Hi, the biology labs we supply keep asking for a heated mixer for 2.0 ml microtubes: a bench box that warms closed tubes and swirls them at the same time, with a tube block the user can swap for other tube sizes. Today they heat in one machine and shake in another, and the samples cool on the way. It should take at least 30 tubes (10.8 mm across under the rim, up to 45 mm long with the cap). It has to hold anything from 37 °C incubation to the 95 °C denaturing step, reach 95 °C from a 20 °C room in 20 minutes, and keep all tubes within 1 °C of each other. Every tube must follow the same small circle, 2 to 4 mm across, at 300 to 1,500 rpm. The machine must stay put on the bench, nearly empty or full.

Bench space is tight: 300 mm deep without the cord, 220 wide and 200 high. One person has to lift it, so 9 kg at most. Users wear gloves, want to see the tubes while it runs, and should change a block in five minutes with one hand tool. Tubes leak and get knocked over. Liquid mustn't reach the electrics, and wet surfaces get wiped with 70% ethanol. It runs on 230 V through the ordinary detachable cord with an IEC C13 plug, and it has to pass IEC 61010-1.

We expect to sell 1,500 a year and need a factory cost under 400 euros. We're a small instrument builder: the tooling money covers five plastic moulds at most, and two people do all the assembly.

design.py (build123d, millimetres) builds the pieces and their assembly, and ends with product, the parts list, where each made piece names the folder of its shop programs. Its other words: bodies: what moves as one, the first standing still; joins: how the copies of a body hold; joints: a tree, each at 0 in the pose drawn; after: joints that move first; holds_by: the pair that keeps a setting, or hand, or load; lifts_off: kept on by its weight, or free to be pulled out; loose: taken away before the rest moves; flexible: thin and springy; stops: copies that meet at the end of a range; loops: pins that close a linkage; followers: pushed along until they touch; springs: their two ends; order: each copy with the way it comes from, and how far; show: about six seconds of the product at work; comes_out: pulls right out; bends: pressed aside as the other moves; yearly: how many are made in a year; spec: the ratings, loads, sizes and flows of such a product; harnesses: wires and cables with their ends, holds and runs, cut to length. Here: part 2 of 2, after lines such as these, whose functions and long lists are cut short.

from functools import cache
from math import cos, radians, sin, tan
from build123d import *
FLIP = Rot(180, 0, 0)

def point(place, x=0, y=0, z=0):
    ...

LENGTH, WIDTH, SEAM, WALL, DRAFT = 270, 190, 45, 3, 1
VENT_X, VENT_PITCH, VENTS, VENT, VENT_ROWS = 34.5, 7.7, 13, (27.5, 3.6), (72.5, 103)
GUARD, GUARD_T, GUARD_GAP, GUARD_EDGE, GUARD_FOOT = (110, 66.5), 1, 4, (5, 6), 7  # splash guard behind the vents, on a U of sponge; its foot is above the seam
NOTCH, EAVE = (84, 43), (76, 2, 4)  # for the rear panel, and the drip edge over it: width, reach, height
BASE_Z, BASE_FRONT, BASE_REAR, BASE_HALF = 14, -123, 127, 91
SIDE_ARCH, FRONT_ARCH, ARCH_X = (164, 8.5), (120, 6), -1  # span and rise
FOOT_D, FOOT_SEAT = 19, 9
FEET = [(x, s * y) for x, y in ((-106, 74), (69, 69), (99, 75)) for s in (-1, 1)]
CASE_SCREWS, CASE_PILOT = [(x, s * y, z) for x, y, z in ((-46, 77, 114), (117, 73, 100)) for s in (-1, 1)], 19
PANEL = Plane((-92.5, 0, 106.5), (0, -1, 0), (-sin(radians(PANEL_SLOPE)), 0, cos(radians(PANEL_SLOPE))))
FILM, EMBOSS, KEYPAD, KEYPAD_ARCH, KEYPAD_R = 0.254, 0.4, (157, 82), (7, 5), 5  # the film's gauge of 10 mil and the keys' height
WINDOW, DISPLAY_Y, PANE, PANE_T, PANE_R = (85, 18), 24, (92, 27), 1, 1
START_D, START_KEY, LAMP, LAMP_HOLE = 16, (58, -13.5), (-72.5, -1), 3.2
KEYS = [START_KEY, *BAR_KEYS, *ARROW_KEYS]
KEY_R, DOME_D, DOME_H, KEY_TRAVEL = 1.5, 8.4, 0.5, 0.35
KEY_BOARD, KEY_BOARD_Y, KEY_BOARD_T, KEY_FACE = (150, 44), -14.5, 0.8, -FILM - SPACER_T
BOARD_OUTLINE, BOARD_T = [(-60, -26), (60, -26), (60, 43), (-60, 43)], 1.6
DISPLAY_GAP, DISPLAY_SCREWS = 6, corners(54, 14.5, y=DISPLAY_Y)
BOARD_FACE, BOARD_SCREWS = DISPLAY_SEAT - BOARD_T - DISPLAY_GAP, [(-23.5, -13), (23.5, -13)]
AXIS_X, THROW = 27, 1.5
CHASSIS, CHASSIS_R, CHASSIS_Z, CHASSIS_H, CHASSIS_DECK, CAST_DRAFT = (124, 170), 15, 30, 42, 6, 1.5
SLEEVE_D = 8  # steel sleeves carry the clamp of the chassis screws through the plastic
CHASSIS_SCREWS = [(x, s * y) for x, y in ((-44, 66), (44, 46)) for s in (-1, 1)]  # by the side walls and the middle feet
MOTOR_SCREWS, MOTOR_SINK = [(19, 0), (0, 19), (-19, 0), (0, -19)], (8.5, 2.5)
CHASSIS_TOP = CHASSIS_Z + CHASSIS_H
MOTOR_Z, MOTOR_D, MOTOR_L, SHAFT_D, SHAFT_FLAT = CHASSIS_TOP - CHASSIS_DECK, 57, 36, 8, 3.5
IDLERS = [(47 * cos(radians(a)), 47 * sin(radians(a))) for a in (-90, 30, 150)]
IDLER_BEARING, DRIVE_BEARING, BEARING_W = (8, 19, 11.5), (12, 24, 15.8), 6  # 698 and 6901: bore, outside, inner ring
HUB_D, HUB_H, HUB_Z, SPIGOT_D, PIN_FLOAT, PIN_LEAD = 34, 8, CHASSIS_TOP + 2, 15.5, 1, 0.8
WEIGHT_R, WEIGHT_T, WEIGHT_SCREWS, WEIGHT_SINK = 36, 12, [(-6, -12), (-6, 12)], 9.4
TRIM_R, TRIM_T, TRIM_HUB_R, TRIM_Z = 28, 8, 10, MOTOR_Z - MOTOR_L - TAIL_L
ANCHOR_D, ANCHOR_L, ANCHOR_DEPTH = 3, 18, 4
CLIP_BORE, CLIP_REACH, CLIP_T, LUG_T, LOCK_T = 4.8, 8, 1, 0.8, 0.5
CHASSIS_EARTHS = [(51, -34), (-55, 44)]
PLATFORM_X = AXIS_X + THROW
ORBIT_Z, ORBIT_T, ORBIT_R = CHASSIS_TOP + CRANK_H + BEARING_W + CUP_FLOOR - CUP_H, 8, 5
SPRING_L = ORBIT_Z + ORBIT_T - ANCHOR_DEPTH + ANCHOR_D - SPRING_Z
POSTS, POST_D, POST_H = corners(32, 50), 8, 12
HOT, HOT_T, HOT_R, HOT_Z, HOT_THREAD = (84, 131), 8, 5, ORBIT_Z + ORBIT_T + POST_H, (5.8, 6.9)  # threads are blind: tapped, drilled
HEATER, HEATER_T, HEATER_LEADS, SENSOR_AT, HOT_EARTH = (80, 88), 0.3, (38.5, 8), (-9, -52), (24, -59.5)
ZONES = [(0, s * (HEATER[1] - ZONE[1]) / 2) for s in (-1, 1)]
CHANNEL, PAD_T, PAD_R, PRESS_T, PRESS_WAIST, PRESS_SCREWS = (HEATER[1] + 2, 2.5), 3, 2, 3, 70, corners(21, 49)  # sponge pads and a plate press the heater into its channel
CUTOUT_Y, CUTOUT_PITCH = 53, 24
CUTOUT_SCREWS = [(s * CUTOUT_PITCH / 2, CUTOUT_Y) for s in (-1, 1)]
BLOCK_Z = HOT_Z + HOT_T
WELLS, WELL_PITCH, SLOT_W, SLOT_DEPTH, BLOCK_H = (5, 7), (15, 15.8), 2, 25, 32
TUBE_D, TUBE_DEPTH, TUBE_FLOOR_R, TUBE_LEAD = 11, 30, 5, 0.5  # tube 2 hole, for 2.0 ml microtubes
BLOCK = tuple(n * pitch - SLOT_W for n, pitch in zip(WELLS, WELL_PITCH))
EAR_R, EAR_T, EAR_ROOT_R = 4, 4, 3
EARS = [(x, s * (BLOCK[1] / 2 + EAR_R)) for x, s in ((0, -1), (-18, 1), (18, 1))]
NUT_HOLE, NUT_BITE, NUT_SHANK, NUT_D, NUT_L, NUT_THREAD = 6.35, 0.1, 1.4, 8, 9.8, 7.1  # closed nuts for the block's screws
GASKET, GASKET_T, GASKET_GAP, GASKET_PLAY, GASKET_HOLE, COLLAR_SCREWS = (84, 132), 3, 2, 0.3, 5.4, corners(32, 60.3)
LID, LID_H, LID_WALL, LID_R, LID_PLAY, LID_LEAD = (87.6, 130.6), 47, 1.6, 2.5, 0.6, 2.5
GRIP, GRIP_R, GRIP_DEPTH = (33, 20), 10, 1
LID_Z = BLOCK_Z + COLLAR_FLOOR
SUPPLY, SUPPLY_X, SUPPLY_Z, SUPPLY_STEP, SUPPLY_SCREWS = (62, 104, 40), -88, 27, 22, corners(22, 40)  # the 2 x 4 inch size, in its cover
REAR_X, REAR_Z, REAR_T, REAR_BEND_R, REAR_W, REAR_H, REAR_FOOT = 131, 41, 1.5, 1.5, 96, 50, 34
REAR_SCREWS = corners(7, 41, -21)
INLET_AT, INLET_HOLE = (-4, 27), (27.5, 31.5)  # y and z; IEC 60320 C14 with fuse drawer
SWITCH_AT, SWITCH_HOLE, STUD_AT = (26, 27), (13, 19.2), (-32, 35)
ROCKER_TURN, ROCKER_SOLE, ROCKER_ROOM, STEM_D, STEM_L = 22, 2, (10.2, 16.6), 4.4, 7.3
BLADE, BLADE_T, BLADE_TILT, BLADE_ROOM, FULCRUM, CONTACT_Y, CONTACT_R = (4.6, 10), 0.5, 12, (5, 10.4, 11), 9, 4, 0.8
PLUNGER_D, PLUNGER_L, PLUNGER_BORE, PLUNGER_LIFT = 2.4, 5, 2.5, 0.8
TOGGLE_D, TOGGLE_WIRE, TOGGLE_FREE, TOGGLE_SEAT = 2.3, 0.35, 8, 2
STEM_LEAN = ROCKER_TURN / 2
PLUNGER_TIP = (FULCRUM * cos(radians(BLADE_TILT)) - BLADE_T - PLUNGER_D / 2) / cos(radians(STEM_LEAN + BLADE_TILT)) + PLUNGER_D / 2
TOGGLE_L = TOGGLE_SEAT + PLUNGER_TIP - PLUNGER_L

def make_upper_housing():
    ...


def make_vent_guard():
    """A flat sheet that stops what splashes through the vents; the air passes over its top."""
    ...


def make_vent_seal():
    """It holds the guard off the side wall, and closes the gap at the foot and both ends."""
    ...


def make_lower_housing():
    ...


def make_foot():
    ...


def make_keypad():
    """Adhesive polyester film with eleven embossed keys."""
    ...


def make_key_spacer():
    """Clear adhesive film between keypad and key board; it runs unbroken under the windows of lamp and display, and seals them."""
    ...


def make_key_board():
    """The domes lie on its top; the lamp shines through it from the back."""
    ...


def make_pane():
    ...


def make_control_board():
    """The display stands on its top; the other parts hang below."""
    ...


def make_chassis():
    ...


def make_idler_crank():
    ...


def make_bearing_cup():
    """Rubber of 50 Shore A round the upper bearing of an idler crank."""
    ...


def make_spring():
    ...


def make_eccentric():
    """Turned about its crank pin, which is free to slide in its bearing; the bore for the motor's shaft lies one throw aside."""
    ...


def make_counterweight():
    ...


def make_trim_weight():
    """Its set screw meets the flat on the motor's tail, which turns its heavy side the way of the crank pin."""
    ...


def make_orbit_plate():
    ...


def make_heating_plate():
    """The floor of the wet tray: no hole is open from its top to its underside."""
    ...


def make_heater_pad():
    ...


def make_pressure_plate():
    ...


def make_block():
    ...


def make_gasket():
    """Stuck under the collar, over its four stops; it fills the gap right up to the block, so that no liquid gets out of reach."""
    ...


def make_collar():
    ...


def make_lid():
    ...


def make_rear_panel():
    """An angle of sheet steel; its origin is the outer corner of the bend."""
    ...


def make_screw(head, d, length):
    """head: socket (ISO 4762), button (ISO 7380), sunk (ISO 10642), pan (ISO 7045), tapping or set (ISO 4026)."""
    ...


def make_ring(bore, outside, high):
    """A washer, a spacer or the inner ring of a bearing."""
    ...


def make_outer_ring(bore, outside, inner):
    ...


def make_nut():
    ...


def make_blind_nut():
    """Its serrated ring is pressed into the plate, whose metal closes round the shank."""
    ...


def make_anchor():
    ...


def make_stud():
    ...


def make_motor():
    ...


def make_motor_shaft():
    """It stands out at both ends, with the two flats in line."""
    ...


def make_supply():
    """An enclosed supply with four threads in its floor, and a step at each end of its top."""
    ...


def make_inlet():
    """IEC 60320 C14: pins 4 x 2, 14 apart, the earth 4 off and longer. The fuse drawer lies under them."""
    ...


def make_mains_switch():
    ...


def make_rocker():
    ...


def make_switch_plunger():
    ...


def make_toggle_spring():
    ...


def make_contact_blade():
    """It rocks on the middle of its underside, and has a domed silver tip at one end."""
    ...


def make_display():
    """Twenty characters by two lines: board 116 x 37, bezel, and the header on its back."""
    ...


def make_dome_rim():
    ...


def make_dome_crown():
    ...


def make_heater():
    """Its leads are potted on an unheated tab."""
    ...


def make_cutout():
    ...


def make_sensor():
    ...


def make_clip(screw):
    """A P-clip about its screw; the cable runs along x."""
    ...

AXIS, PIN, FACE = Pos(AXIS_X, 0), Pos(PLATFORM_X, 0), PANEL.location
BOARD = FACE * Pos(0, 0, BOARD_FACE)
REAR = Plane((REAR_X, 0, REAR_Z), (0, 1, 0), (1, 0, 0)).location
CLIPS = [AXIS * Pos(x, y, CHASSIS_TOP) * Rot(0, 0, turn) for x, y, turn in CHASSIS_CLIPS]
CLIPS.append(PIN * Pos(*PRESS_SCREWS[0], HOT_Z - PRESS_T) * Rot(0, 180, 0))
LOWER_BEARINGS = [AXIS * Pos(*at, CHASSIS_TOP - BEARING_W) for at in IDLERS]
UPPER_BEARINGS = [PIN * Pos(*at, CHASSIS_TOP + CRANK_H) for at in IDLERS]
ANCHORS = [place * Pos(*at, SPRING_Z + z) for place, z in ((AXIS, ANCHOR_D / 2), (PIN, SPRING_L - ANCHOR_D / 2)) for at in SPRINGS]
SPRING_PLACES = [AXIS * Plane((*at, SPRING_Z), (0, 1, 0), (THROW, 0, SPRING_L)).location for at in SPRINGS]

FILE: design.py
CRANK_ENDS = [place * FLIP for place in LOWER_BEARINGS] + [place * Pos(0, 0, BEARING_W) for place in UPPER_BEARINGS]
EARTHS = [AXIS * Pos(*at, CHASSIS_TOP) for at in CHASSIS_EARTHS] + [PIN * Pos(*HOT_EARTH, HOT_Z) * FLIP]
STUD = REAR * Pos(STUD_AT) * FLIP
SIDE_WALL = Plane((0, WIDTH / 2 - WALL, SEAM), (1, 0, 0), (0, -cos(radians(DRAFT)), -sin(radians(DRAFT)))).location  # its inner face
GUARDS = [Pos(VENT_X, 0) * Rot(0, 0, turn) * SIDE_WALL * Pos(0, GUARD_FOOT + GUARD[1] / 2) for turn in (0, 180)]
PLUNGER = REAR * Pos(SWITCH_AT) * Rot(-STEM_LEAN, 0, 0) * Pos(0, 0, -PLUNGER_TIP)
SEESAW = REAR * Pos(*SWITCH_AT, -FULCRUM) * Rot(BLADE_TILT, 0, 0)

if __name__ == "__main__":
    assembly = Compound(children=[
        Location() * make_lower_housing(),  # Lower housing-1
        Location() * make_upper_housing(),  # Upper housing-1
        *[Pos(at) * make_foot() for at in FEET],  # Foot
        *[Pos(*at, FOOT_SEAT) * FLIP * make_screw("tapping", 4.2, 16) for at in FEET],  # Foot screw
        *[Pos(at) * Pos(0, 0, -WALL) * FLIP * make_screw("tapping", 4.2, 16) for at in CASE_SCREWS],  # Case screw
        *[place * make_vent_seal() for place in GUARDS],  # Vent seal
        *[place * Pos(0, 0, GUARD_GAP) * make_vent_guard() for place in GUARDS],  # Vent guard
        FACE * Pos(0, 0, -FILM) * make_keypad(),  # Keypad-1
        FACE * Pos(0, 0, KEY_FACE) * make_key_spacer(),  # Key spacer-1
        FACE * Pos(0, 0, KEY_FACE - KEY_BOARD_T) * make_key_board(),  # Key board-1
        *[FACE * Pos(*at, KEY_FACE) * make_dome_rim() for at in KEYS],  # Key dome
        *[FACE * Pos(*at, KEY_FACE) * make_dome_crown() for at in KEYS],  # Key crown
        FACE * Pos(0, DISPLAY_Y, KEY_FACE - PANE_T) * make_pane(),  # Pane-1
        BOARD * Pos(0, 0, -BOARD_T) * make_control_board(),  # Control board-1
        BOARD * Pos(0, DISPLAY_Y, DISPLAY_GAP) * make_display(),  # Display-1
        *[BOARD * Pos(at) * make_ring(3.2, 6, DISPLAY_GAP) for at in DISPLAY_SCREWS],  # Display spacer
        *[BOARD * Pos(*at, -BOARD_T) * FLIP * make_screw("tapping", 2.5, 16) for at in DISPLAY_SCREWS],  # Display screw
        *[BOARD * Pos(*at, -BOARD_T) * FLIP * make_screw("tapping", 2.5, 12) for at in BOARD_SCREWS],  # Board screw
        AXIS * Pos(0, 0, CHASSIS_Z) * make_chassis(),  # Chassis-1
        *[AXIS * Pos(*at, CHASSIS_Z - WALL) * make_ring(5.3, SLEEVE_D, WALL) for at in CHASSIS_SCREWS],  # Chassis sleeve
        *[AXIS * Pos(*at, CHASSIS_Z - WALL) * FLIP * make_ring(5.3, 15, 1.2) for at in CHASSIS_SCREWS],  # Chassis washer
        *[AXIS * Pos(*at, CHASSIS_Z - WALL - 1.2) * FLIP * make_screw("button", 5, 12) for at in CHASSIS_SCREWS],  # Chassis screw
        AXIS * Pos(0, 0, MOTOR_Z) * make_motor(),  # Motor-1
        AXIS * Pos(0, 0, MOTOR_Z) * make_motor_shaft(),  # Motor shaft-1
        *[AXIS * Pos(*at, CHASSIS_TOP - MOTOR_SINK[1]) * make_screw("button", 4, 10) for at in MOTOR_SCREWS],  # Motor screw
        PIN * Pos(0, 0, HUB_Z) * make_eccentric(),  # Eccentric-1
        AXIS * Pos(-SHAFT_FLAT - 10, 0, HUB_Z + HUB_H / 2) * Rot(0, -90, 0) * make_screw("set", 4, 10),  # Set screw-1
        PIN * Pos(0, 0, HUB_Z + HUB_H) * make_counterweight(),  # Counterweight-1
        *[PIN * Pos(*at, HUB_Z + HUB_H + WEIGHT_T - 0.22) * make_screw("sunk", 4, 20) for at in WEIGHT_SCREWS],  # Weight screw
        AXIS * Pos(0, 0, TRIM_Z) * make_trim_weight(),  # Trim weight-1
        AXIS * Pos(-SHAFT_FLAT - 10, 0, TRIM_Z + TRIM_T / 2) * Rot(0, -90, 0) * make_screw("set", 4, 10),  # Set screw-2
        PIN * Pos(0, 0, ORBIT_Z) * make_ring(DRIVE_BEARING[0], DRIVE_BEARING[2], BEARING_W),  # Drive inner ring-1
        PIN * Pos(0, 0, ORBIT_Z) * make_outer_ring(*DRIVE_BEARING),  # Drive outer ring-1
        *[AXIS * Pos(*at, CHASSIS_TOP) * make_idler_crank() for at in IDLERS],  # Idler crank
        *[place * make_ring(IDLER_BEARING[0], IDLER_BEARING[2], BEARING_W) for place in LOWER_BEARINGS + UPPER_BEARINGS],  # Idler inner ring
        *[place * make_outer_ring(*IDLER_BEARING) for place in LOWER_BEARINGS + UPPER_BEARINGS],  # Idler outer ring
        *[place * make_ring(4.3, 12, 1) for place in CRANK_ENDS],  # Crank washer
        *[place * Pos(0, 0, 1) * make_screw("button", 4, 8) for place in CRANK_ENDS],  # Crank screw
        PIN * Pos(0, 0, ORBIT_Z) * make_orbit_plate(),  # Orbit plate-1
        *[PIN * Pos(*at, ORBIT_Z) * make_bearing_cup() for at in IDLERS],  # Bearing cup
        *[place * make_spring() for place in SPRING_PLACES],  # Preload spring
        *[place * Pos(0, ANCHOR_L / 2) * Rot(90, 0, 0) * make_anchor() for place in ANCHORS],  # Anchor pin
        *[PIN * Pos(*at, HOT_Z - POST_H) * make_ring(3.4, POST_D, POST_H) for at in POSTS],  # Insulating post
        PIN * Pos(0, 0, HOT_Z) * make_heating_plate(),  # Heating plate-1
        *[PIN * Pos(*at, HOT_Z) * make_blind_nut() for at in EARS],  # Blind nut
        *[PIN * Pos(*at, ORBIT_Z) * FLIP * make_screw("socket", 3, 25) for at in POSTS],  # Post screw
        PIN * Pos(0, 0, HOT_Z + CHANNEL[1]) * make_heater(),  # Heater-1
        *[PIN * Pos(*at, HOT_Z + CHANNEL[1] - HEATER_T - PAD_T) * make_heater_pad() for at in ZONES],  # Heater pad
        PIN * Pos(0, 0, HOT_Z - PRESS_T) * make_pressure_plate(),  # Pressure plate-1
        *[PIN * Pos(*at, HOT_Z - PRESS_T) * FLIP * make_screw("pan", 3, 8) for at in PRESS_SCREWS[1:]],  # Pressure screw
        PIN * Pos(0, CUTOUT_Y, HOT_Z) * make_cutout(),  # Thermal cut-out-1
        *[PIN * Pos(*at, HOT_Z - 1) * FLIP * make_screw("pan", 3, 6) for at in CUTOUT_SCREWS],  # Cut-out screw
        PIN * Pos(*SENSOR_AT, HOT_Z) * make_sensor(),  # Sensor-1
        PIN * Pos(0, 0, BLOCK_Z) * make_gasket(),  # Gasket-1
        PIN * Pos(0, 0, BLOCK_Z) * make_collar(),  # Collar-1
        *[PIN * Pos(*at, LID_Z) * make_screw("pan", 3, 8) for at in COLLAR_SCREWS],  # Collar screw
        PIN * Pos(0, 0, BLOCK_Z) * make_block(),  # Block-1
        *[PIN * Pos(*at, BLOCK_Z + EAR_T) * make_screw("socket", 4, 16) for at in EARS],  # Block screw
        PIN * Pos(0, 0, LID_Z) * make_lid(),  # Lid-1
        Pos(SUPPLY_X, 0, SUPPLY_Z) * make_supply(),  # Power supply-1
        *[Pos(SUPPLY_X + x, y, SUPPLY_Z - WALL) * FLIP * make_screw("pan", 3, 6) for x, y in SUPPLY_SCREWS],  # Supply screw
        Pos(REAR_X, 0, REAR_Z) * make_rear_panel(),  # Rear panel-1
        *[Pos(REAR_X + x, y, REAR_Z + REAR_T) * make_screw("tapping", 3.5, 9.5) for x, y in REAR_SCREWS],  # Panel screw
        REAR * Pos(INLET_AT) * make_inlet(),  # Mains inlet-1
        REAR * Pos(SWITCH_AT) * make_mains_switch(),  # Mains switch-1
        REAR * Pos(SWITCH_AT) * make_rocker(),  # Rocker-1
        PLUNGER * make_switch_plunger(),  # Switch plunger-1
        PLUNGER * Pos(0, 0, PLUNGER_L) * make_toggle_spring(),  # Toggle spring-1
        SEESAW * make_contact_blade(),  # Contact blade-1
        STUD * make_stud(),  # Earth stud-1
        STUD * Pos(0, 0, REAR_T + LUG_T + LOCK_T) * make_nut(),  # Earth nut-1
        *[place * Pos(0, 0, LUG_T + LOCK_T) * make_screw("button", 4, 6) for place in EARTHS],  # Earth screw
        *[place * Pos(0, 0, LUG_T) * make_ring(4.3, 8, LOCK_T) for place in (*EARTHS, STUD * Pos(0, 0, REAR_T))],  # Lock washer
        *[place * make_clip(4) for place in CLIPS[:4]],  # Cable clip
        *[place * Pos(0, 0, 2 * CLIP_T) * make_screw("button", 4, 8) for place in CLIPS[:4]],  # Clip screw
        CLIPS[4] * make_clip(3),  # Platform clip-1
        CLIPS[4] * Pos(0, 0, 2 * CLIP_T) * make_screw("pan", 3, 10),  # Clip bolt-1
    ])


def copies(name, *numbers):
    return [f"{name}-{n}" for n in numbers]


def every(name, count):
    return copies(name, *range(1, count + 1))


def put(names, way=(0, 0, 1), travel=40):
    return {"put": names, "from": list(way), "travel": travel}


def clip(n):
    at = point(CLIPS[n - 1], 0, CLIP_REACH, CLIP_BORE / 2 + CLIP_T)
    return {"by": [*every("Cable clip", 4), "Platform clip-1"][n - 1], "at": at, "along": list(Plane(CLIPS[n - 1]).x_dir)}


def end(on, by, at, out, **more):
    return {"on": on, "by": by, "at": at, "out": out, **more}


def socket(ref, board="Control board-1"):
    return {"board": board, "ref": ref}


def dab(x, y, along):
    """A bead of silicone that holds wires to the pressure plate."""
    return {"by": "glue", "on": "Pressure plate-1", "at": point(PIN, x, y, HOT_Z - PRESS_T - 2.5), "along": along}


LEFT, RIGHT = [0, 1, 0], [0, -1, 0]
Z, BELOW, BEHIND, AHEAD, OUT, IN = [0, 0, 1], [0, 0, -1], [1, 0, 0], [-1, 0, 0], list(PANEL.z_dir), list(-PANEL.z_dir)
THREE, KEY_NUMBERS = (1, 2, 3), range(1, len(KEYS) + 1)
SCREW_OUT = 8 * 360
SWITCH = f"snap-in rocker switch 250 V 6 A, operating force 4 N; its compression spring: wire {TOGGLE_WIRE}, free length {TOGGLE_FREE}, 8 active coils, 2.5 N/mm"
LOCKED = [(["Set screw-1", *every("Weight screw", 2)], "Eccentric-1"), (["Set screw-2"], "Trim weight-1"), (every("Motor screw", 4), "Motor-1"),
          (every("Chassis screw", 4) + every("Clip screw", 4), "Chassis-1"),
          (["Sensor-1", "Clip bolt-1", *every("Pressure screw", 3), *every("Post screw", 4), *every("Cut-out screw", 2)], "Heating plate-1"),
          *[(copies("Crank screw", n, n + 3), f"Idler crank-{n}") for n in THREE]]

# Wiring
MAINS, POWER, PHASE, SIGNAL = "0.75 mm2 {}", "AWG20 {} silicone", "AWG22 {} silicone", "AWG26 {} silicone"
# IEC 60320 C14, seen from outside with the earth on top: live on the left, neutral on the right
INLET_TABS = [end("Mains inlet-1", "flag 4.8", point(REAR * Pos(INLET_AT), x, y, -17), AHEAD, exit=way) for x, y, way in ((-7, -3, BELOW), (7, -3, Z), (0, 9, RIGHT))]
SWITCH_TABS = [end("Mains switch-1", "spade 4.8", point(REAR * Pos(SWITCH_AT), 0, y, -12), AHEAD, row=LEFT) for y in (-CONTACT_Y, CONTACT_Y)]
SUPPLY_IN, SUPPLY_OUT = [end("Power supply-1", f"JST VH {n}", [SUPPLY_X + 7, y, SUPPLY_Z + SUPPLY[2] - SUPPLY_STEP], Z, row=BEHIND) for n, y in ((5, -44), (2, 44))]
MOTOR_WIRES = [("+5V", SIGNAL, "red", 0.02), ("GND", SIGNAL, "black", 0.02), ("H3", SIGNAL, "white", 0.01), ("H2", SIGNAL, "green", 0.01),
               ("H1", SIGNAL, "blue", 0.01), ("W", PHASE, "brown", 1), ("V", PHASE, "orange", 1), ("U", PHASE, "yellow", 1)]
KEY_NETS = ["ROW1", "ROW2", "ROW3", "COL1", "COL2", "COL3", "COL4", "LAMP", "GND"]
# The three leads to the cover have plugs of three kinds, and reach it as it lies on its left side by the base;
# their slack hangs in the trough between supply and chassis, below the orbiting platform
harnesses = [
    {"name": "Live link", "after": "Earth nut-1", "ends": {"inlet": INLET_TABS[0], "switch": SWITCH_TABS[0]},
     "runs": [["inlet", 62, [105, -4, 54], [97, 16, 56], "switch"]], "wires": [["L", "inlet.1", "switch.1", MAINS.format("brown"), 0.8]]},
    {"name": "Mains", "after": "Panel screw-1",
     "ends": {"live": SWITCH_TABS[1], "neutral": INLET_TABS[1], "earth": INLET_TABS[2], "supply": SUPPLY_IN,
              "stud": end("Earth stud-1", "ring M4", point(STUD, z=REAR_T), RIGHT, row=AHEAD), "chassis": end("Earth screw-1", "ring M4", point(EARTHS[0]), BEHIND, row=Z)},
     "holds": {"fork": {"at": [90, -58, 78], "along": AHEAD}, "c1": clip(1), "c2": clip(2)},
     "runs": [["earth", 70, [112, -48, 80], "stud", 49, [110, -48, 72], "chassis", 41, [102, -48, 72], "fork"],
              ["live", 110, [98, 14, 82], [99, -30, 86], [102, -52, 84], "fork"], ["neutral", 85, [101, -8, 72], [106, -48, 66], "fork"],
              ["fork", 22, "c1", 81, "c2", 90, [-66, -52, 76], "supply"]],
     "wires": [["L SW", "live.1", "supply.1", MAINS.format("brown"), 0.8], ["N", "neutral.1", "supply.3", MAINS.format("blue"), 0.8],
               *[["PE", a, b, MAINS.format("green-yellow")] for a, b in (("earth.1", "stud.1"), ("stud.1", "chassis.1"), ("chassis.1", "supply.5"))]]},
    {"name": "24 V", "after": "Supply screw-1", "ends": {"supply": SUPPLY_OUT, "board": socket("J1")},
     "runs": [["supply", 150, [-66, 46, 72], [-51, 42, 55], [-51, 24, 34], [-50, 8, 55], "board"]],
     "wires": [["+24V", "supply.1", "board.1", POWER.format("red"), 5.3], ["GND", "supply.2", "board.2", POWER.format("black"), 5.3]]},
    {"name": "Motor", "after": "Supply screw-1",
     "ends": {"motor": end("Motor-1", "lead", [AXIS_X, MOTOR_D / 2, CHASSIS_Z + 7], LEFT, row=BEHIND, pitch=1.7), "board": socket("J2")},
     "holds": {"c3": clip(3)},
     "runs": [["motor", 130, [AXIS_X - 2, 62, 36], [22, 74, 55], [10, 68, 79], "c3", 185, [-42, 60, 62], [-42, 30, 30], [-42, -10, 34], [-44, -26, 62], "board"]],
     "wires": [[net, f"motor.{n}", f"board.{n}", size.format(colour), amps] for n, (net, size, colour, amps) in enumerate(MOTOR_WIRES, 1)]},
    {"name": "Platform", "after": "Clip bolt-1",
     "ends": {"heater": end("Heater-1", "lead", point(PIN, HEATER_LEADS[0], HEATER_LEADS[1] - 5, HOT_Z), RIGHT, row=BEHIND, pitch=2.5),
              "cutout": end("Thermal cut-out-1", "solder", point(PIN, 0, CUTOUT_Y - 8, HOT_Z - 7), RIGHT, row=BEHIND, pitch=6),
              "sensor": end("Sensor-1", "lead", point(PIN, SENSOR_AT[0], SENSOR_AT[1] + 3.5, HOT_Z - 4), LEFT, row=BEHIND, pitch=1.4),
              "plate": end("Earth screw-3", "ring M4", point(EARTHS[2]), [-1, 0.4, 0], row=BELOW),
              "chassis": end("Earth screw-2", "ring M4", point(EARTHS[1]), RIGHT, row=Z, after="Earth screw-2"), "board": socket("J3")},
     "holds": {"g1": dab(30, -14, [-1, -1, 0]), "g2": dab(2, 22, RIGHT), "g3": dab(14, -8, RIGHT), "top": dab(4, -26, AHEAD), "c5": clip(5),
               "c4": {**clip(4), "after": "Clip screw-4"}, "fork": {"at": [-32, 12, 77], "along": LEFT}},
     "runs": [["heater", 22, "g1", 31, "top"], ["cutout", 23, "g2", 34, "g3", 40, "top"], ["sensor", 17, "c5"], ["plate", 40, "c5"],
              ["top", 31, "c5", 72, [-12, -39, 101], [-27, -40, 88], [-31, -30, 77], "c4", 33, "fork", 23, "chassis"],
              ["fork", 160, [-41, 38, 72], [-46, 50, 52], [-46, 34, 38], [-42, 22, 56], "board"]],
     "wires": [["+24V", "board.1", "cutout.1", POWER.format("red"), 4.2], ["HOT", "cutout.2", "heater.1", POWER.format("red"), 4.2],
               ["HEATER", "heater.2", "board.2", POWER.format("white"), 4.2], ["PE", "plate.1", "chassis.1", POWER.format("green-yellow")],
               ["NTC", "sensor.1", "board.3", SIGNAL.format("white"), 0.001], ["GND", "sensor.2", "board.4", SIGNAL.format("black"), 0.001]]},
    {"name": "Keypad", "after": "Board screw-1", "ends": {"keys": socket("J1", "Key board-1"), "board": socket("J4")},
     "runs": [["keys", 50, point(FACE, -70, -26, -22), point(FACE, -75, -14, -24), "board"]],
     "wires": [[net, f"keys.{n}", f"board.{n}", "AWG28 grey", 0.01] for n, net in enumerate(KEY_NETS, 1)]},
]

LID_GRIP, WELL_MOUTH = point(PIN, -LID[0] / 2 + GRIP_DEPTH + 0.6, 0, LID_Z + LID_H - GRIP[1] / 2), point(PIN, 0, 0, BLOCK_Z + BLOCK_H)
acts = [{"hold": "Lower housing-1", "source": "worked", **act} for act in (
    {"act": "lift", "mate": "bench", "from": 0, "to": 50, "grip": "Lower housing-1", "at": [ARCH_X, -BASE_HALF, BASE_Z + SIDE_ARCH[1]], "by": ["weight"],
     "curve": [[0, 0], [1, 73.5], [50, 73.5]]},
    {"act": "plug in the cord", "mate": "IEC 60320 C13", "from": 0, "to": 17, "grip": "Mains inlet-1", "at": point(REAR * Pos(INLET_AT), 0, 5, 2.5),
     "by": ["the plug's sprung contacts"], "curve": [[0, 1], [4, 10], [7, 30], [16, 25], [17, 40]]},
    {"act": "switch on", "joint": "rocker", "from": 0, "to": ROCKER_TURN, "grip": "Rocker-1", "at": point(REAR * Pos(SWITCH_AT), 0, -5.5, 5),
     "by": ["Toggle spring-1", ["Switch plunger-1", "Contact blade-1"]],
     "curve": [[0, 0], [0.5, 3.6], [8, 2.9], [11, 1.2], [14, -0.4], [21.5, -1.1], [ROCKER_TURN, 3.6]]},
    {"act": "lift the lid off", "joint": "lid", "from": 0, "to": 50, "grip": "Lid-1", "at": LID_GRIP, "by": [["Lid-1", "Collar-1"]],
     "curve": [[0, 0], [0.1, 5], [0.7, 8.5], [0.9, 5], [2, 5], [3.5, 0.6], [50, 0.6]]},
    {"act": "tube into hole", "mate": "tube 2", "from": 0, "to": TUBE_DEPTH, "grip": "Block-1", "at": WELL_MOUTH, "by": ["the tube rubs in its well"],
     "curve": [[0, 0], [2, 0.2], [29, 0.3], [TUBE_DEPTH, 2]]},
    {"act": "put the lid on", "joint": "lid", "from": 50, "to": 0, "grip": "Lid-1", "at": point(PIN, z=LID_Z + LID_H), "by": [["Lid-1", "Collar-1"]],
     "curve": [[50, -0.6], [3.5, -0.6], [2, 9], [1.8, 4], [0.7, 4], [0.5, 1], [0.1, 1], [0, 9]]},
    {"act": "key press", "joint": "key 1", "from": 0, "to": KEY_TRAVEL, "grip": "Key crown-1", "at": point(FACE, *START_KEY, EMBOSS),
     "by": ["a bought snap dome", "the embossed film"], "curve": [[0, 0.3], [0.18, 3], [0.3, 2.3], [KEY_TRAVEL, 3.5]]},
    {"act": "tube from hole", "mate": "tube 2", "from": 0, "to": TUBE_DEPTH, "grip": "Block-1", "at": WELL_MOUTH, "by": ["the tube rubs in its well"],
     "curve": [[0, 0], [0.5, 0.5], [28, 0.2], [TUBE_DEPTH, 0.03]]},
    {"act": "undo a block screw with a hex key", "joint": "block screw 1", "from": 0, "to": SCREW_OUT, "grip": "Block screw-1", "at": point(PIN, *EARS[0], BLOCK_Z + EAR_T + 4),
     "by": [["Block screw-1", "Block-1"], ["Block screw-1", "Blind nut-1"]], "curve": [[0, 800], [30, 20], [60, 5], [SCREW_OUT, 5]]},
    {"act": "lift the block out", "joint": "block", "from": 0, "to": 40, "grip": "Block-1", "at": point(PIN, -BLOCK[0] / 2, 0, BLOCK_Z + BLOCK_H - 6),
     "by": [["Block-1", "Collar-1"]], "curve": [[0, 0], [0.5, 3.3], [40, 3.1]]})]

product = {
    "name": "Heating thermomixer",
    "yearly": 1500,
    "pieces": {
        "Upper housing": {"folder": "upper_housing", "material": "ABS V0", "finish": "#eef1f7 plastic"},
        "Lower housing": {"folder": "lower_housing", "material": "ABS V0", "finish": "#4a5062 plastic"},
        "Foot": {"folder": "foot", "material": "rubber NBR", "finish": "black rubber"},
        "Keypad": {"folder": "keypad", "material": "PET", "finish": "#ecebe4 plastic"},
        "Key spacer": {"folder": "key_spacer", "material": "PET", "finish": "clear"},
        "Key board": {"folder": "key_board", "material": "FR4", "finish": "green plastic"},
        "Pane": {"folder": "pane", "material": "PC", "finish": "clear"},
        "Vent guard": {"folder": "vent_guard", "material": "PC", "finish": "clear"},
        "Vent seal": {"folder": "vent_seal", "material": "foam", "finish": "white rubber"},  # closed-cell sponge, adhesive on both faces
        "Control board": {"folder": "control_board", "material": "FR4", "finish": "green plastic"},
        "Chassis": {"folder": "chassis", "material": "cast iron", "finish": "black paint"},  # masked at the seats, the threads and the earth lugs
        "Eccentric": {"folder": "eccentric", "material": "steel C45", "finish": "blackened steel"},
        "Counterweight": {"folder": "counterweight", "material": "mild steel S235", "finish": "zinc steel"},
        "Trim weight": {"folder": "trim_weight", "material": "mild steel S235", "finish": "blackened steel"},
        "Idler crank": {"folder": "idler_crank", "material": "free-cutting steel 11SMnPb30", "finish": "blackened steel"},
        "Orbit plate": {"folder": "orbit_plate", "material": "aluminium 6061-T6", "finish": "aluminium"},
        "Bearing cup": {"folder": "bearing_cup", "material": "rubber NBR", "finish": "black rubber"},
        "Preload spring": {"folder": "preload_spring", "material": "spring steel", "finish": "steel"},
        "Heating plate": {"folder": "heating_plate", "material": "aluminium 6061-T6", "finish": "aluminium"},  # anodised; masked at the threads and the earth lug
        "Heater pad": {"folder": "heater_pad", "material": "foam", "finish": "white rubber"},  # soft silicone sponge
        "Pressure plate": {"folder": "pressure_plate", "material": "aluminium 5052-H32", "finish": "aluminium"},
        "Gasket": {"folder": "gasket", "material": "foam", "finish": "white rubber"},  # closed-cell silicone sponge
        "Collar": {"folder": "collar", "material": "PBT-GF30 V0", "finish": "#eef1f7 plastic"},
        "Block": {"folder": "block", "material": "aluminium 6061-T6", "finish": "aluminium"},
        "Lid": {"folder": "lid", "material": "PC", "finish": "clear #2828c8", "flexible": True},  # only its thin side walls spring
        "Rear panel": {"folder": "rear_panel", "material": "galvanised steel DX51D", "finish": "zinc steel"},
        "Foot screw": {"bought": "TAPPING 4.2x16"},
        "Case screw": {"bought": "TAPPING 4.2x16"},
        "Board screw": {"bought": "TAPPING 2.5x12"},
        "Display screw": {"bought": "TAPPING 2.5x16"},
        "Supply screw": {"bought": "ISO7045 M3x6"},
        "Panel screw": {"bought": "TAPPING 3.5x9.5"},
        "Chassis screw": {"bought": "ISO7380 M5x12"},
        "Chassis washer": {"bought": "large washer ISO 7093, 5.3 x 15 x 1.2", "material": "steel", "finish": "zinc steel", "grams": 1.5},
        "Chassis sleeve": {"bought": "compression limiter 5.3 x 8 x 3", "material": "steel", "finish": "zinc steel", "grams": 0.7},
        "Motor screw": {"bought": "ISO7380 M4x10"},
        "Set screw": {"bought": "ISO4026 M4x10"},
        "Weight screw": {"bought": "ISO10642 M4x20"},
        "Crank screw": {"bought": "ISO7380 M4x8"},
        "Crank washer": {"bought": "large washer ISO 7093, 4.3 x 12 x 1", "material": "steel", "finish": "zinc steel", "grams": 0.8},
        "Anchor pin": {"bought": "ISO2338 3x18"},
        "Insulating post": {"bought": "steatite spacer 3.4 x 8 x 12", "material": "steatite", "finish": "white ceramic", "grams": 1.3},
        "Post screw": {"bought": "ISO4762 M3x25", "finish": "stainless steel"},
        "Pressure screw": {"bought": "ISO7045 M3x8"},
        "Cut-out screw": {"bought": "ISO7045 M3x6"},
        "Collar screw": {"bought": "ISO7045 M3x8", "finish": "stainless steel"},  # with a nylon patch in the thread
        "Block screw": {"bought": "ISO4762 M4x16", "finish": "stainless steel"},
        "Clip screw": {"bought": "ISO7380 M4x8"},
        "Clip bolt": {"bought": "ISO7045 M3x10"},
        "Earth screw": {"bought": "ISO7380 M4x6"},
        "Earth stud": {"bought": "STUD M4x12"},
        "Earth nut": {"bought": "ISO4032 M4"},
        "Drive inner ring": {"bought": "BEARING 6901"},
        "Drive outer ring": {"bought": "BEARING 6901"},
        "Idler inner ring": {"bought": "BEARING 698"},
        "Idler outer ring": {"bought": "BEARING 698"},
        **{name: {"bought": "brushless DC motor 57 x 36, 24 V 20 W, 3000 rpm, double shaft, with Hall sensors", "material": "steel", **more} for name, more in (
            ("Motor", {"finish": "black paint", "grams": 420, "threads": [{"male": False, "d": 4, "pitch": 0.7, "from": [*at, 0], "to": [*at, -8]} for at in MOTOR_SCREWS]}),
            ("Motor shaft", {"finish": "steel", "grams": 25}))},
        "Power supply": {"bought": "enclosed switching power supply 2 x 4 inch, 230 V to 24 V 150 W", "material": "aluminium", "finish": "aluminium", "grams": 330,
                         "threads": [{"male": False, "d": 3, "pitch": 0.5, "from": [*at, 0], "to": [*at, 4]} for at in SUPPLY_SCREWS]},
        "Mains inlet": {"bought": "snap-in mains inlet IEC 60320 C14 with fuse 5 x 20, 3 A 250 V", "material": "PA6 V0", "finish": "black plastic", "grams": 15},
        **{name: {"bought": SWITCH, "material": "PA6 V0", "finish": "black plastic", "grams": 2} for name in ("Mains switch", "Rocker")},
        "Switch plunger": {"bought": SWITCH, "material": "PA6 V0", "finish": "white plastic", "grams": 0.02},
        "Contact blade": {"bought": SWITCH, "material": "brass C260", "finish": "brass", "grams": 0.2},
        "Toggle spring": {"bought": SWITCH, "material": "spring steel", "finish": "steel", "grams": 0.05},
        **{name: {"bought": "snap dome switch 8.4 mm, 2 N, on its adhesive carrier", "material": "stainless spring steel 301", "finish": "stainless steel", "grams": 0.02}
           for name in ("Key dome", "Key crown")},
        "Display": {"bought": "LCD module 20 x 2 characters, backlit, 5 V 0.2 W", "material": "glass", "finish": "#7fc4e0 plastic", "grams": 50},
        "Display spacer": {"bought": "nylon spacer 3.2 x 6 x 6", "material": "PA6", "finish": "white plastic", "grams": 0.1},
        "Heater": {"bought": "self-adhesive polyimide film heater 80 x 88, 24 V 100 W, in two end zones of 80 x 25", "material": "polyimide", "finish": "#c9821e plastic", "grams": 6},
        "Thermal cut-out": {"bought": "bimetal thermal cut-out 120 C, 10 A", "material": "bakelite", "finish": "black plastic", "grams": 6},
        "Sensor": {"bought": "NTC thermistor temperature sensor 10k in an M4 stud", "material": "brass", "finish": "brass", "grams": 3,
                   "threads": [{"male": True, "d": 4, "pitch": 0.7, "from": [0, 0, 0], "to": [0, 0, 4.5]}]},
        "Blind nut": {"bought": "self-clinching blind nut M4", "material": "stainless steel 303", "finish": "stainless steel", "grams": 3,
                      "threads": [{"male": False, "d": 4, "pitch": 0.7, "from": [0, 0, NUT_SHANK], "to": [0, 0, NUT_SHANK - NUT_THREAD]}]},
        "Lock washer": {"bought": "toothed lock washer DIN 6798 4.3", "material": "spring steel", "finish": "zinc steel", "grams": 0.1},
        "Cable clip": {"bought": "nylon P-clip 4.8 mm", "material": "PA6", "finish": "white plastic", "grams": 0.5},
        "Platform clip": {"bought": "steel P-clip 4.8 mm, silicone-lined", "material": "steel", "finish": "zinc steel", "grams": 2},
    },
    "bodies": {
        "frame": ["Lower housing-1"],
        "rotor": ["Motor shaft-1", "Eccentric-1", "Set screw-1", "Counterweight-1", *every("Weight screw", 2), "Drive inner ring-1", "Trim weight-1", "Set screw-2"],
        "platform": ["Orbit plate-1", "Drive outer ring-1", *copies("Idler outer ring", 4, 5, 6), *every("Insulating post", 4), *every("Post screw", 4),
                     "Heating plate-1", *every("Blind nut", 3), "Heater-1", "Thermal cut-out-1", *every("Cut-out screw", 2), "Sensor-1", "Earth screw-3", "Lock washer-3",
                     *every("Heater pad", 2), "Pressure plate-1", *every("Pressure screw", 3), *every("Bearing cup", 3), *copies("Anchor pin", 3, 4),
                     "Gasket-1", "Collar-1", *every("Collar screw", 4), "Platform clip-1", "Clip bolt-1"],
        **{f"idler {n}": [f"Idler crank-{n}", *(c for name in ("Idler inner ring", "Crank washer", "Crank screw") for c in copies(name, n, n + 3))] for n in THREE},
        **{f"block screw {n}": [f"Block screw-{n}"] for n in THREE},
        **{f"key {n}": [f"Key crown-{n}"] for n in KEY_NUMBERS},
        "block": ["Block-1"], "lid": ["Lid-1"], "rocker": ["Rocker-1"], "plunger": ["Switch plunger-1"], "blade": ["Contact blade-1"],
    },
    "joins": [
        *[["Key spacer-1", part, "glue"] for part in ("Keypad-1", "Key board-1", "Upper housing-1")],
        *[[part, "Key board-1", "glue"] for part in (*every("Key dome", len(KEYS)), "Upper housing-1")],
        *[[f"Vent seal-{n}", part, "glue"] for n in (1, 2) for part in ("Upper housing-1", f"Vent guard-{n}")],
        ["Pane-1", "Upper housing-1", "glue"], ["Heater-1", "Heating plate-1", "glue"], ["Gasket-1", "Collar-1", "glue"],
        *[[pad, "Pressure plate-1", "glue"] for pad in every("Heater pad", 2)],
        ["Display-1", "Control board-1", "solder"], *[[sleeve, "Lower housing-1", "press"] for sleeve in every("Chassis sleeve", 4)],
        # The load turns with the cranks, so the outer rings are the ones held fast
        ["Drive outer ring-1", "Orbit plate-1", "glue"], *[[f"Idler outer ring-{n}", "Chassis-1", "glue"] for n in THREE],
        *[[f"Bearing cup-{n}", "Orbit plate-1", "glue"] for n in THREE], *[[f"Idler outer ring-{n + 3}", f"Bearing cup-{n}", "press"] for n in THREE],
        *[[f"Anchor pin-{n + more}", seat, "glue"] for n in (1, 2) for more, seat in ((0, "Chassis-1"), (2, "Orbit plate-1"))],
        # Threadlocker on what turns or shakes, but not on the collar's screws, which the user takes out
        *[[screw, seat, "glue"] for screws, seat in LOCKED for screw in screws],
        ["Mains inlet-1", "Rear panel-1", "snap"], ["Mains switch-1", "Rear panel-1", "snap"],
        ["Earth stud-1", "Rear panel-1", "press"], *[[nut, "Heating plate-1", "press"] for nut in every("Blind nut", 3)],  # clinched: the metal flows into a groove
    ],

    "joints": [
        {"name": "motor", "type": "hinge", "on": "frame", "moves": "rotor", "at": [AXIS_X, 0, MOTOR_Z], "axis": Z},
        {"name": "crank pin", "type": "hinge", "on": "rotor", "moves": "platform", "at": [PLATFORM_X, 0, ORBIT_Z + BEARING_W / 2], "axis": Z},
        *[{"name": f"idler {n}", "type": "hinge", "on": "frame", "moves": f"idler {n}", "at": point(LOWER_BEARINGS[n - 1], z=BEARING_W / 2), "axis": Z} for n in THREE],
        {"name": "lid", "type": "slide", "on": "platform", "moves": "lid", "at": [PLATFORM_X, 0, LID_Z], "axis": Z, "range": [0, 50], "loose": True,
         "holds_by": ["Lid-1", "Collar-1"]},
        *[{"name": f"block screw {n}", "type": "screw", "on": "platform", "moves": f"block screw {n}", "at": point(PIN, *EARS[n - 1], BLOCK_Z), "axis": Z,
           "pitch": 0.7, "range": [0, SCREW_OUT], "comes_out": True, "after": {"lid": 50}} for n in THREE],
        # The block is bolted down, and only lies there once its screws are out
        {"name": "block", "type": "slide", "on": "platform", "moves": "block", "at": [PLATFORM_X, 0, BLOCK_Z], "axis": Z, "range": [0, 40], "comes_out": True, "lifts_off": True,
         "after": {"lid": 50, **{f"block screw {n}": SCREW_OUT for n in THREE}}},
        {"name": "rocker", "type": "hinge", "on": "frame", "moves": "rocker", "at": point(REAR, *SWITCH_AT), "axis": [0, 1, 0], "range": [0, ROCKER_TURN],
         "holds_by": ["Switch plunger-1", "Contact blade-1"]},
        {"name": "plunger", "type": "slide", "on": "rocker", "moves": "plunger", "at": point(PLUNGER, z=PLUNGER_L / 2), "axis": list(Plane(PLUNGER).z_dir), "range": [0, PLUNGER_LIFT]},
        {"name": "blade", "type": "hinge", "on": "frame", "moves": "blade", "at": point(SEESAW), "axis": RIGHT, "range": [0, 2 * BLADE_TILT]},
        *[{"name": f"key {n}", "type": "slide", "on": "frame", "moves": f"key {n}", "at": point(BOARD, *KEYS[n - 1], 2.5), "axis": IN, "range": [0, KEY_TRAVEL]} for n in KEY_NUMBERS],
    ],
    "followers": [{"joint": "plunger", "between": ["Switch plunger-1", "Contact blade-1"], "toward": -1},
                  {"joint": "blade", "between": ["Contact blade-1", "Switch plunger-1"], "toward": 1}],
    "stops": [{"joint": "block", "at": 0, "between": ["Block-1", "Heating plate-1"]},
              *[{"joint": f"key {n}", "at": KEY_TRAVEL, "between": [f"Key crown-{n}", "Key board-1"]} for n in KEY_NUMBERS],
              *[{"joint": "rocker", "at": at, "between": ["Rocker-1", "Mains switch-1"]} for at in (0, ROCKER_TURN)],
              *[{"joint": "blade", "at": at, "between": ["Contact blade-1", "Mains switch-1"]} for at in (0, 2 * BLADE_TILT)]],
    "springs": [*[{"copy": f"Preload spring-{n}", "from": ["frame", point(place)], "to": ["platform", point(place, z=SPRING_L)]} for n, place in enumerate(SPRING_PLACES, 1)],
                {"copy": "Toggle spring-1", "from": ["plunger", point(PLUNGER, z=PLUNGER_L)], "to": ["rocker", point(PLUNGER, z=PLUNGER_L + TOGGLE_L)]}],
    "bends": [["Lid-1", "Collar-1"]],
    "loops": [{"between": [f"idler {n}", "platform"], "at": point(UPPER_BEARINGS[n - 1], z=BEARING_W / 2), "axis": Z} for n in THREE],
    # The chassis' clips and the earth fasteners go on loosely, and are closed over their wires as each harness is laid
    "order": [
        {"group": "eccentric", "steps": [put(["Eccentric-1"]), put(["Counterweight-1"]), put(every("Weight screw", 2))]},
        *[{"group": f"idler {n}", "steps": [put([f"Idler crank-{n}"]), *(put(names, way) for k, way in ((n, BELOW), (n + 3, Z)) for names in (
            [f"Idler inner ring-{k}", f"Idler outer ring-{k}"], [f"Crank washer-{k}"], [f"Crank screw-{k}"]))]} for n in THREE],
        {"group": "orbit plate", "steps": [put(["Orbit plate-1"]), put(["Drive inner ring-1", "Drive outer ring-1"], BELOW), put(every("Bearing cup", 3), BELOW)]},
        # The platform is built and wired upside down on the bench
        {"group": "platform", "steps": [put(["Heating plate-1"]), *(put(names, BELOW) for names in (
            every("Blind nut", 3), ["Heater-1", "Thermal cut-out-1", "Sensor-1", "Lock washer-3"], [*every("Cut-out screw", 2), "Earth screw-3"],
            every("Heater pad", 2), ["Pressure plate-1"], every("Pressure screw", 3), ["Platform clip-1"], ["Clip bolt-1"],
            every("Insulating post", 4), ["@orbit plate"], every("Post screw", 4)))]},
        {"group": "drive", "steps": [
            put(["Chassis-1"]), put(["Motor-1", "Motor shaft-1"], BELOW, 70), put(every("Motor screw", 4)),
            put(["@eccentric"]), put(["Set screw-1"], AHEAD, 70), *[put([f"@idler {n}"]) for n in THREE],
            put(every("Cable clip", 3) + ["Lock washer-1"]), put(every("Clip screw", 3) + ["Earth screw-1"]), put(["@platform"]),
            put(["Cable clip-4", "Lock washer-2"], AHEAD), put(["Clip screw-4", "Earth screw-2"], Z, 60),
            put(every("Preload spring", 2), BELOW, 80), put(every("Anchor pin", 2), BELOW), put(copies("Anchor pin", 3, 4)),
            put(["Trim weight-1"], BELOW), put(["Set screw-2"], AHEAD, 70)]},
        {"group": "rear panel", "steps": [
            put(["Rear panel-1"]), put(["Earth stud-1"], BEHIND), put(["Mains inlet-1"], BEHIND),
            put(["Mains switch-1", "Rocker-1", "Switch plunger-1", "Toggle spring-1", "Contact blade-1"], BEHIND),
            put(["Lock washer-4"], AHEAD), put(["Earth nut-1"], AHEAD)]},
        {"group": "keypad", "steps": [
            put(["Key board-1"]), *[put([f"Key dome-{n}", f"Key crown-{n}"], OUT) for n in KEY_NUMBERS], put(["Key spacer-1"], OUT), put(["Keypad-1"], OUT)]},
        {"group": "board", "steps": [put(["Control board-1"]), put(every("Display spacer", 4), OUT), put(["Display-1"], OUT)]},
        {"group": "cover", "steps": [
            put(["Upper housing-1"]), put(every("Vent seal", 2), BELOW, 80), put(every("Vent guard", 2), BELOW, 80), put(["Pane-1"], OUT), put(["@keypad"], OUT), put(["@board"], IN, 150), put(every("Display screw", 4) + every("Board screw", 2), IN, 150)]},
        {"group": "collar", "steps": [put(["Collar-1"]), put(["Gasket-1"], BELOW)]},
        put(["Lower housing-1"]), put(every("Foot", 6), BELOW), put(every("Foot screw", 6), BELOW), put(every("Chassis sleeve", 4), BELOW),
        put(["@drive"], Z, 100), put(every("Chassis washer", 4), BELOW), put(every("Chassis screw", 4), BELOW),
        put(["Power supply-1"], Z, 100), put(every("Supply screw", 4), BELOW), put(["@rear panel"], Z, 100), put(every("Panel screw", 4), Z, 100),
        put(["@cover"], Z, 100), put(every("Case screw", 4), BELOW, 135),
        put(["@collar"]), put(every("Collar screw", 4)), put(["Block-1"]), put(every("Block screw", 3)), put(["Lid-1"]),
    ],
    "harnesses": harnesses,
    "spec": {"size": [LENGTH + EAVE[1], WIDTH, LID_Z + LID_H], "grams": 7500, "volts": 230, "watts": 150, "rpm": 1800, "range_c": [25, 100], "meets": ["water", "ethanol"],
             "mates": [["Block-1", "tube 2 hole"]], "hot": {"Heater-1": 105}, "acts": acts,
             "work": [{"drive": "motor", "by": "motor", "out": "idler 1", "travel": 360, "newtons": 10, "rated": 64}],
             "loads": [{"on": "Block-1", "newtons": 56, "way": BEHIND}, {"on": "Block-1", "newtons": 100, "way": BELOW},
                       {"on": "Mains inlet-1", "newtons": 60, "way": AHEAD}]},
    "show": [
        {"move": {"lid": 50}, "seconds": 0.8}, {"move": {"lid": 0}, "seconds": 0.8}, {"move": {"rocker": ROCKER_TURN}, "seconds": 0.3},
        {"move": {"key 1": KEY_TRAVEL}, "seconds": 0.2}, {"move": {"key 1": 0}, "seconds": 0.2}, {"light": True, "seconds": 0.3},
        {"move": {"motor": 3600}, "seconds": 3.5, "steady": True},
    ],
}
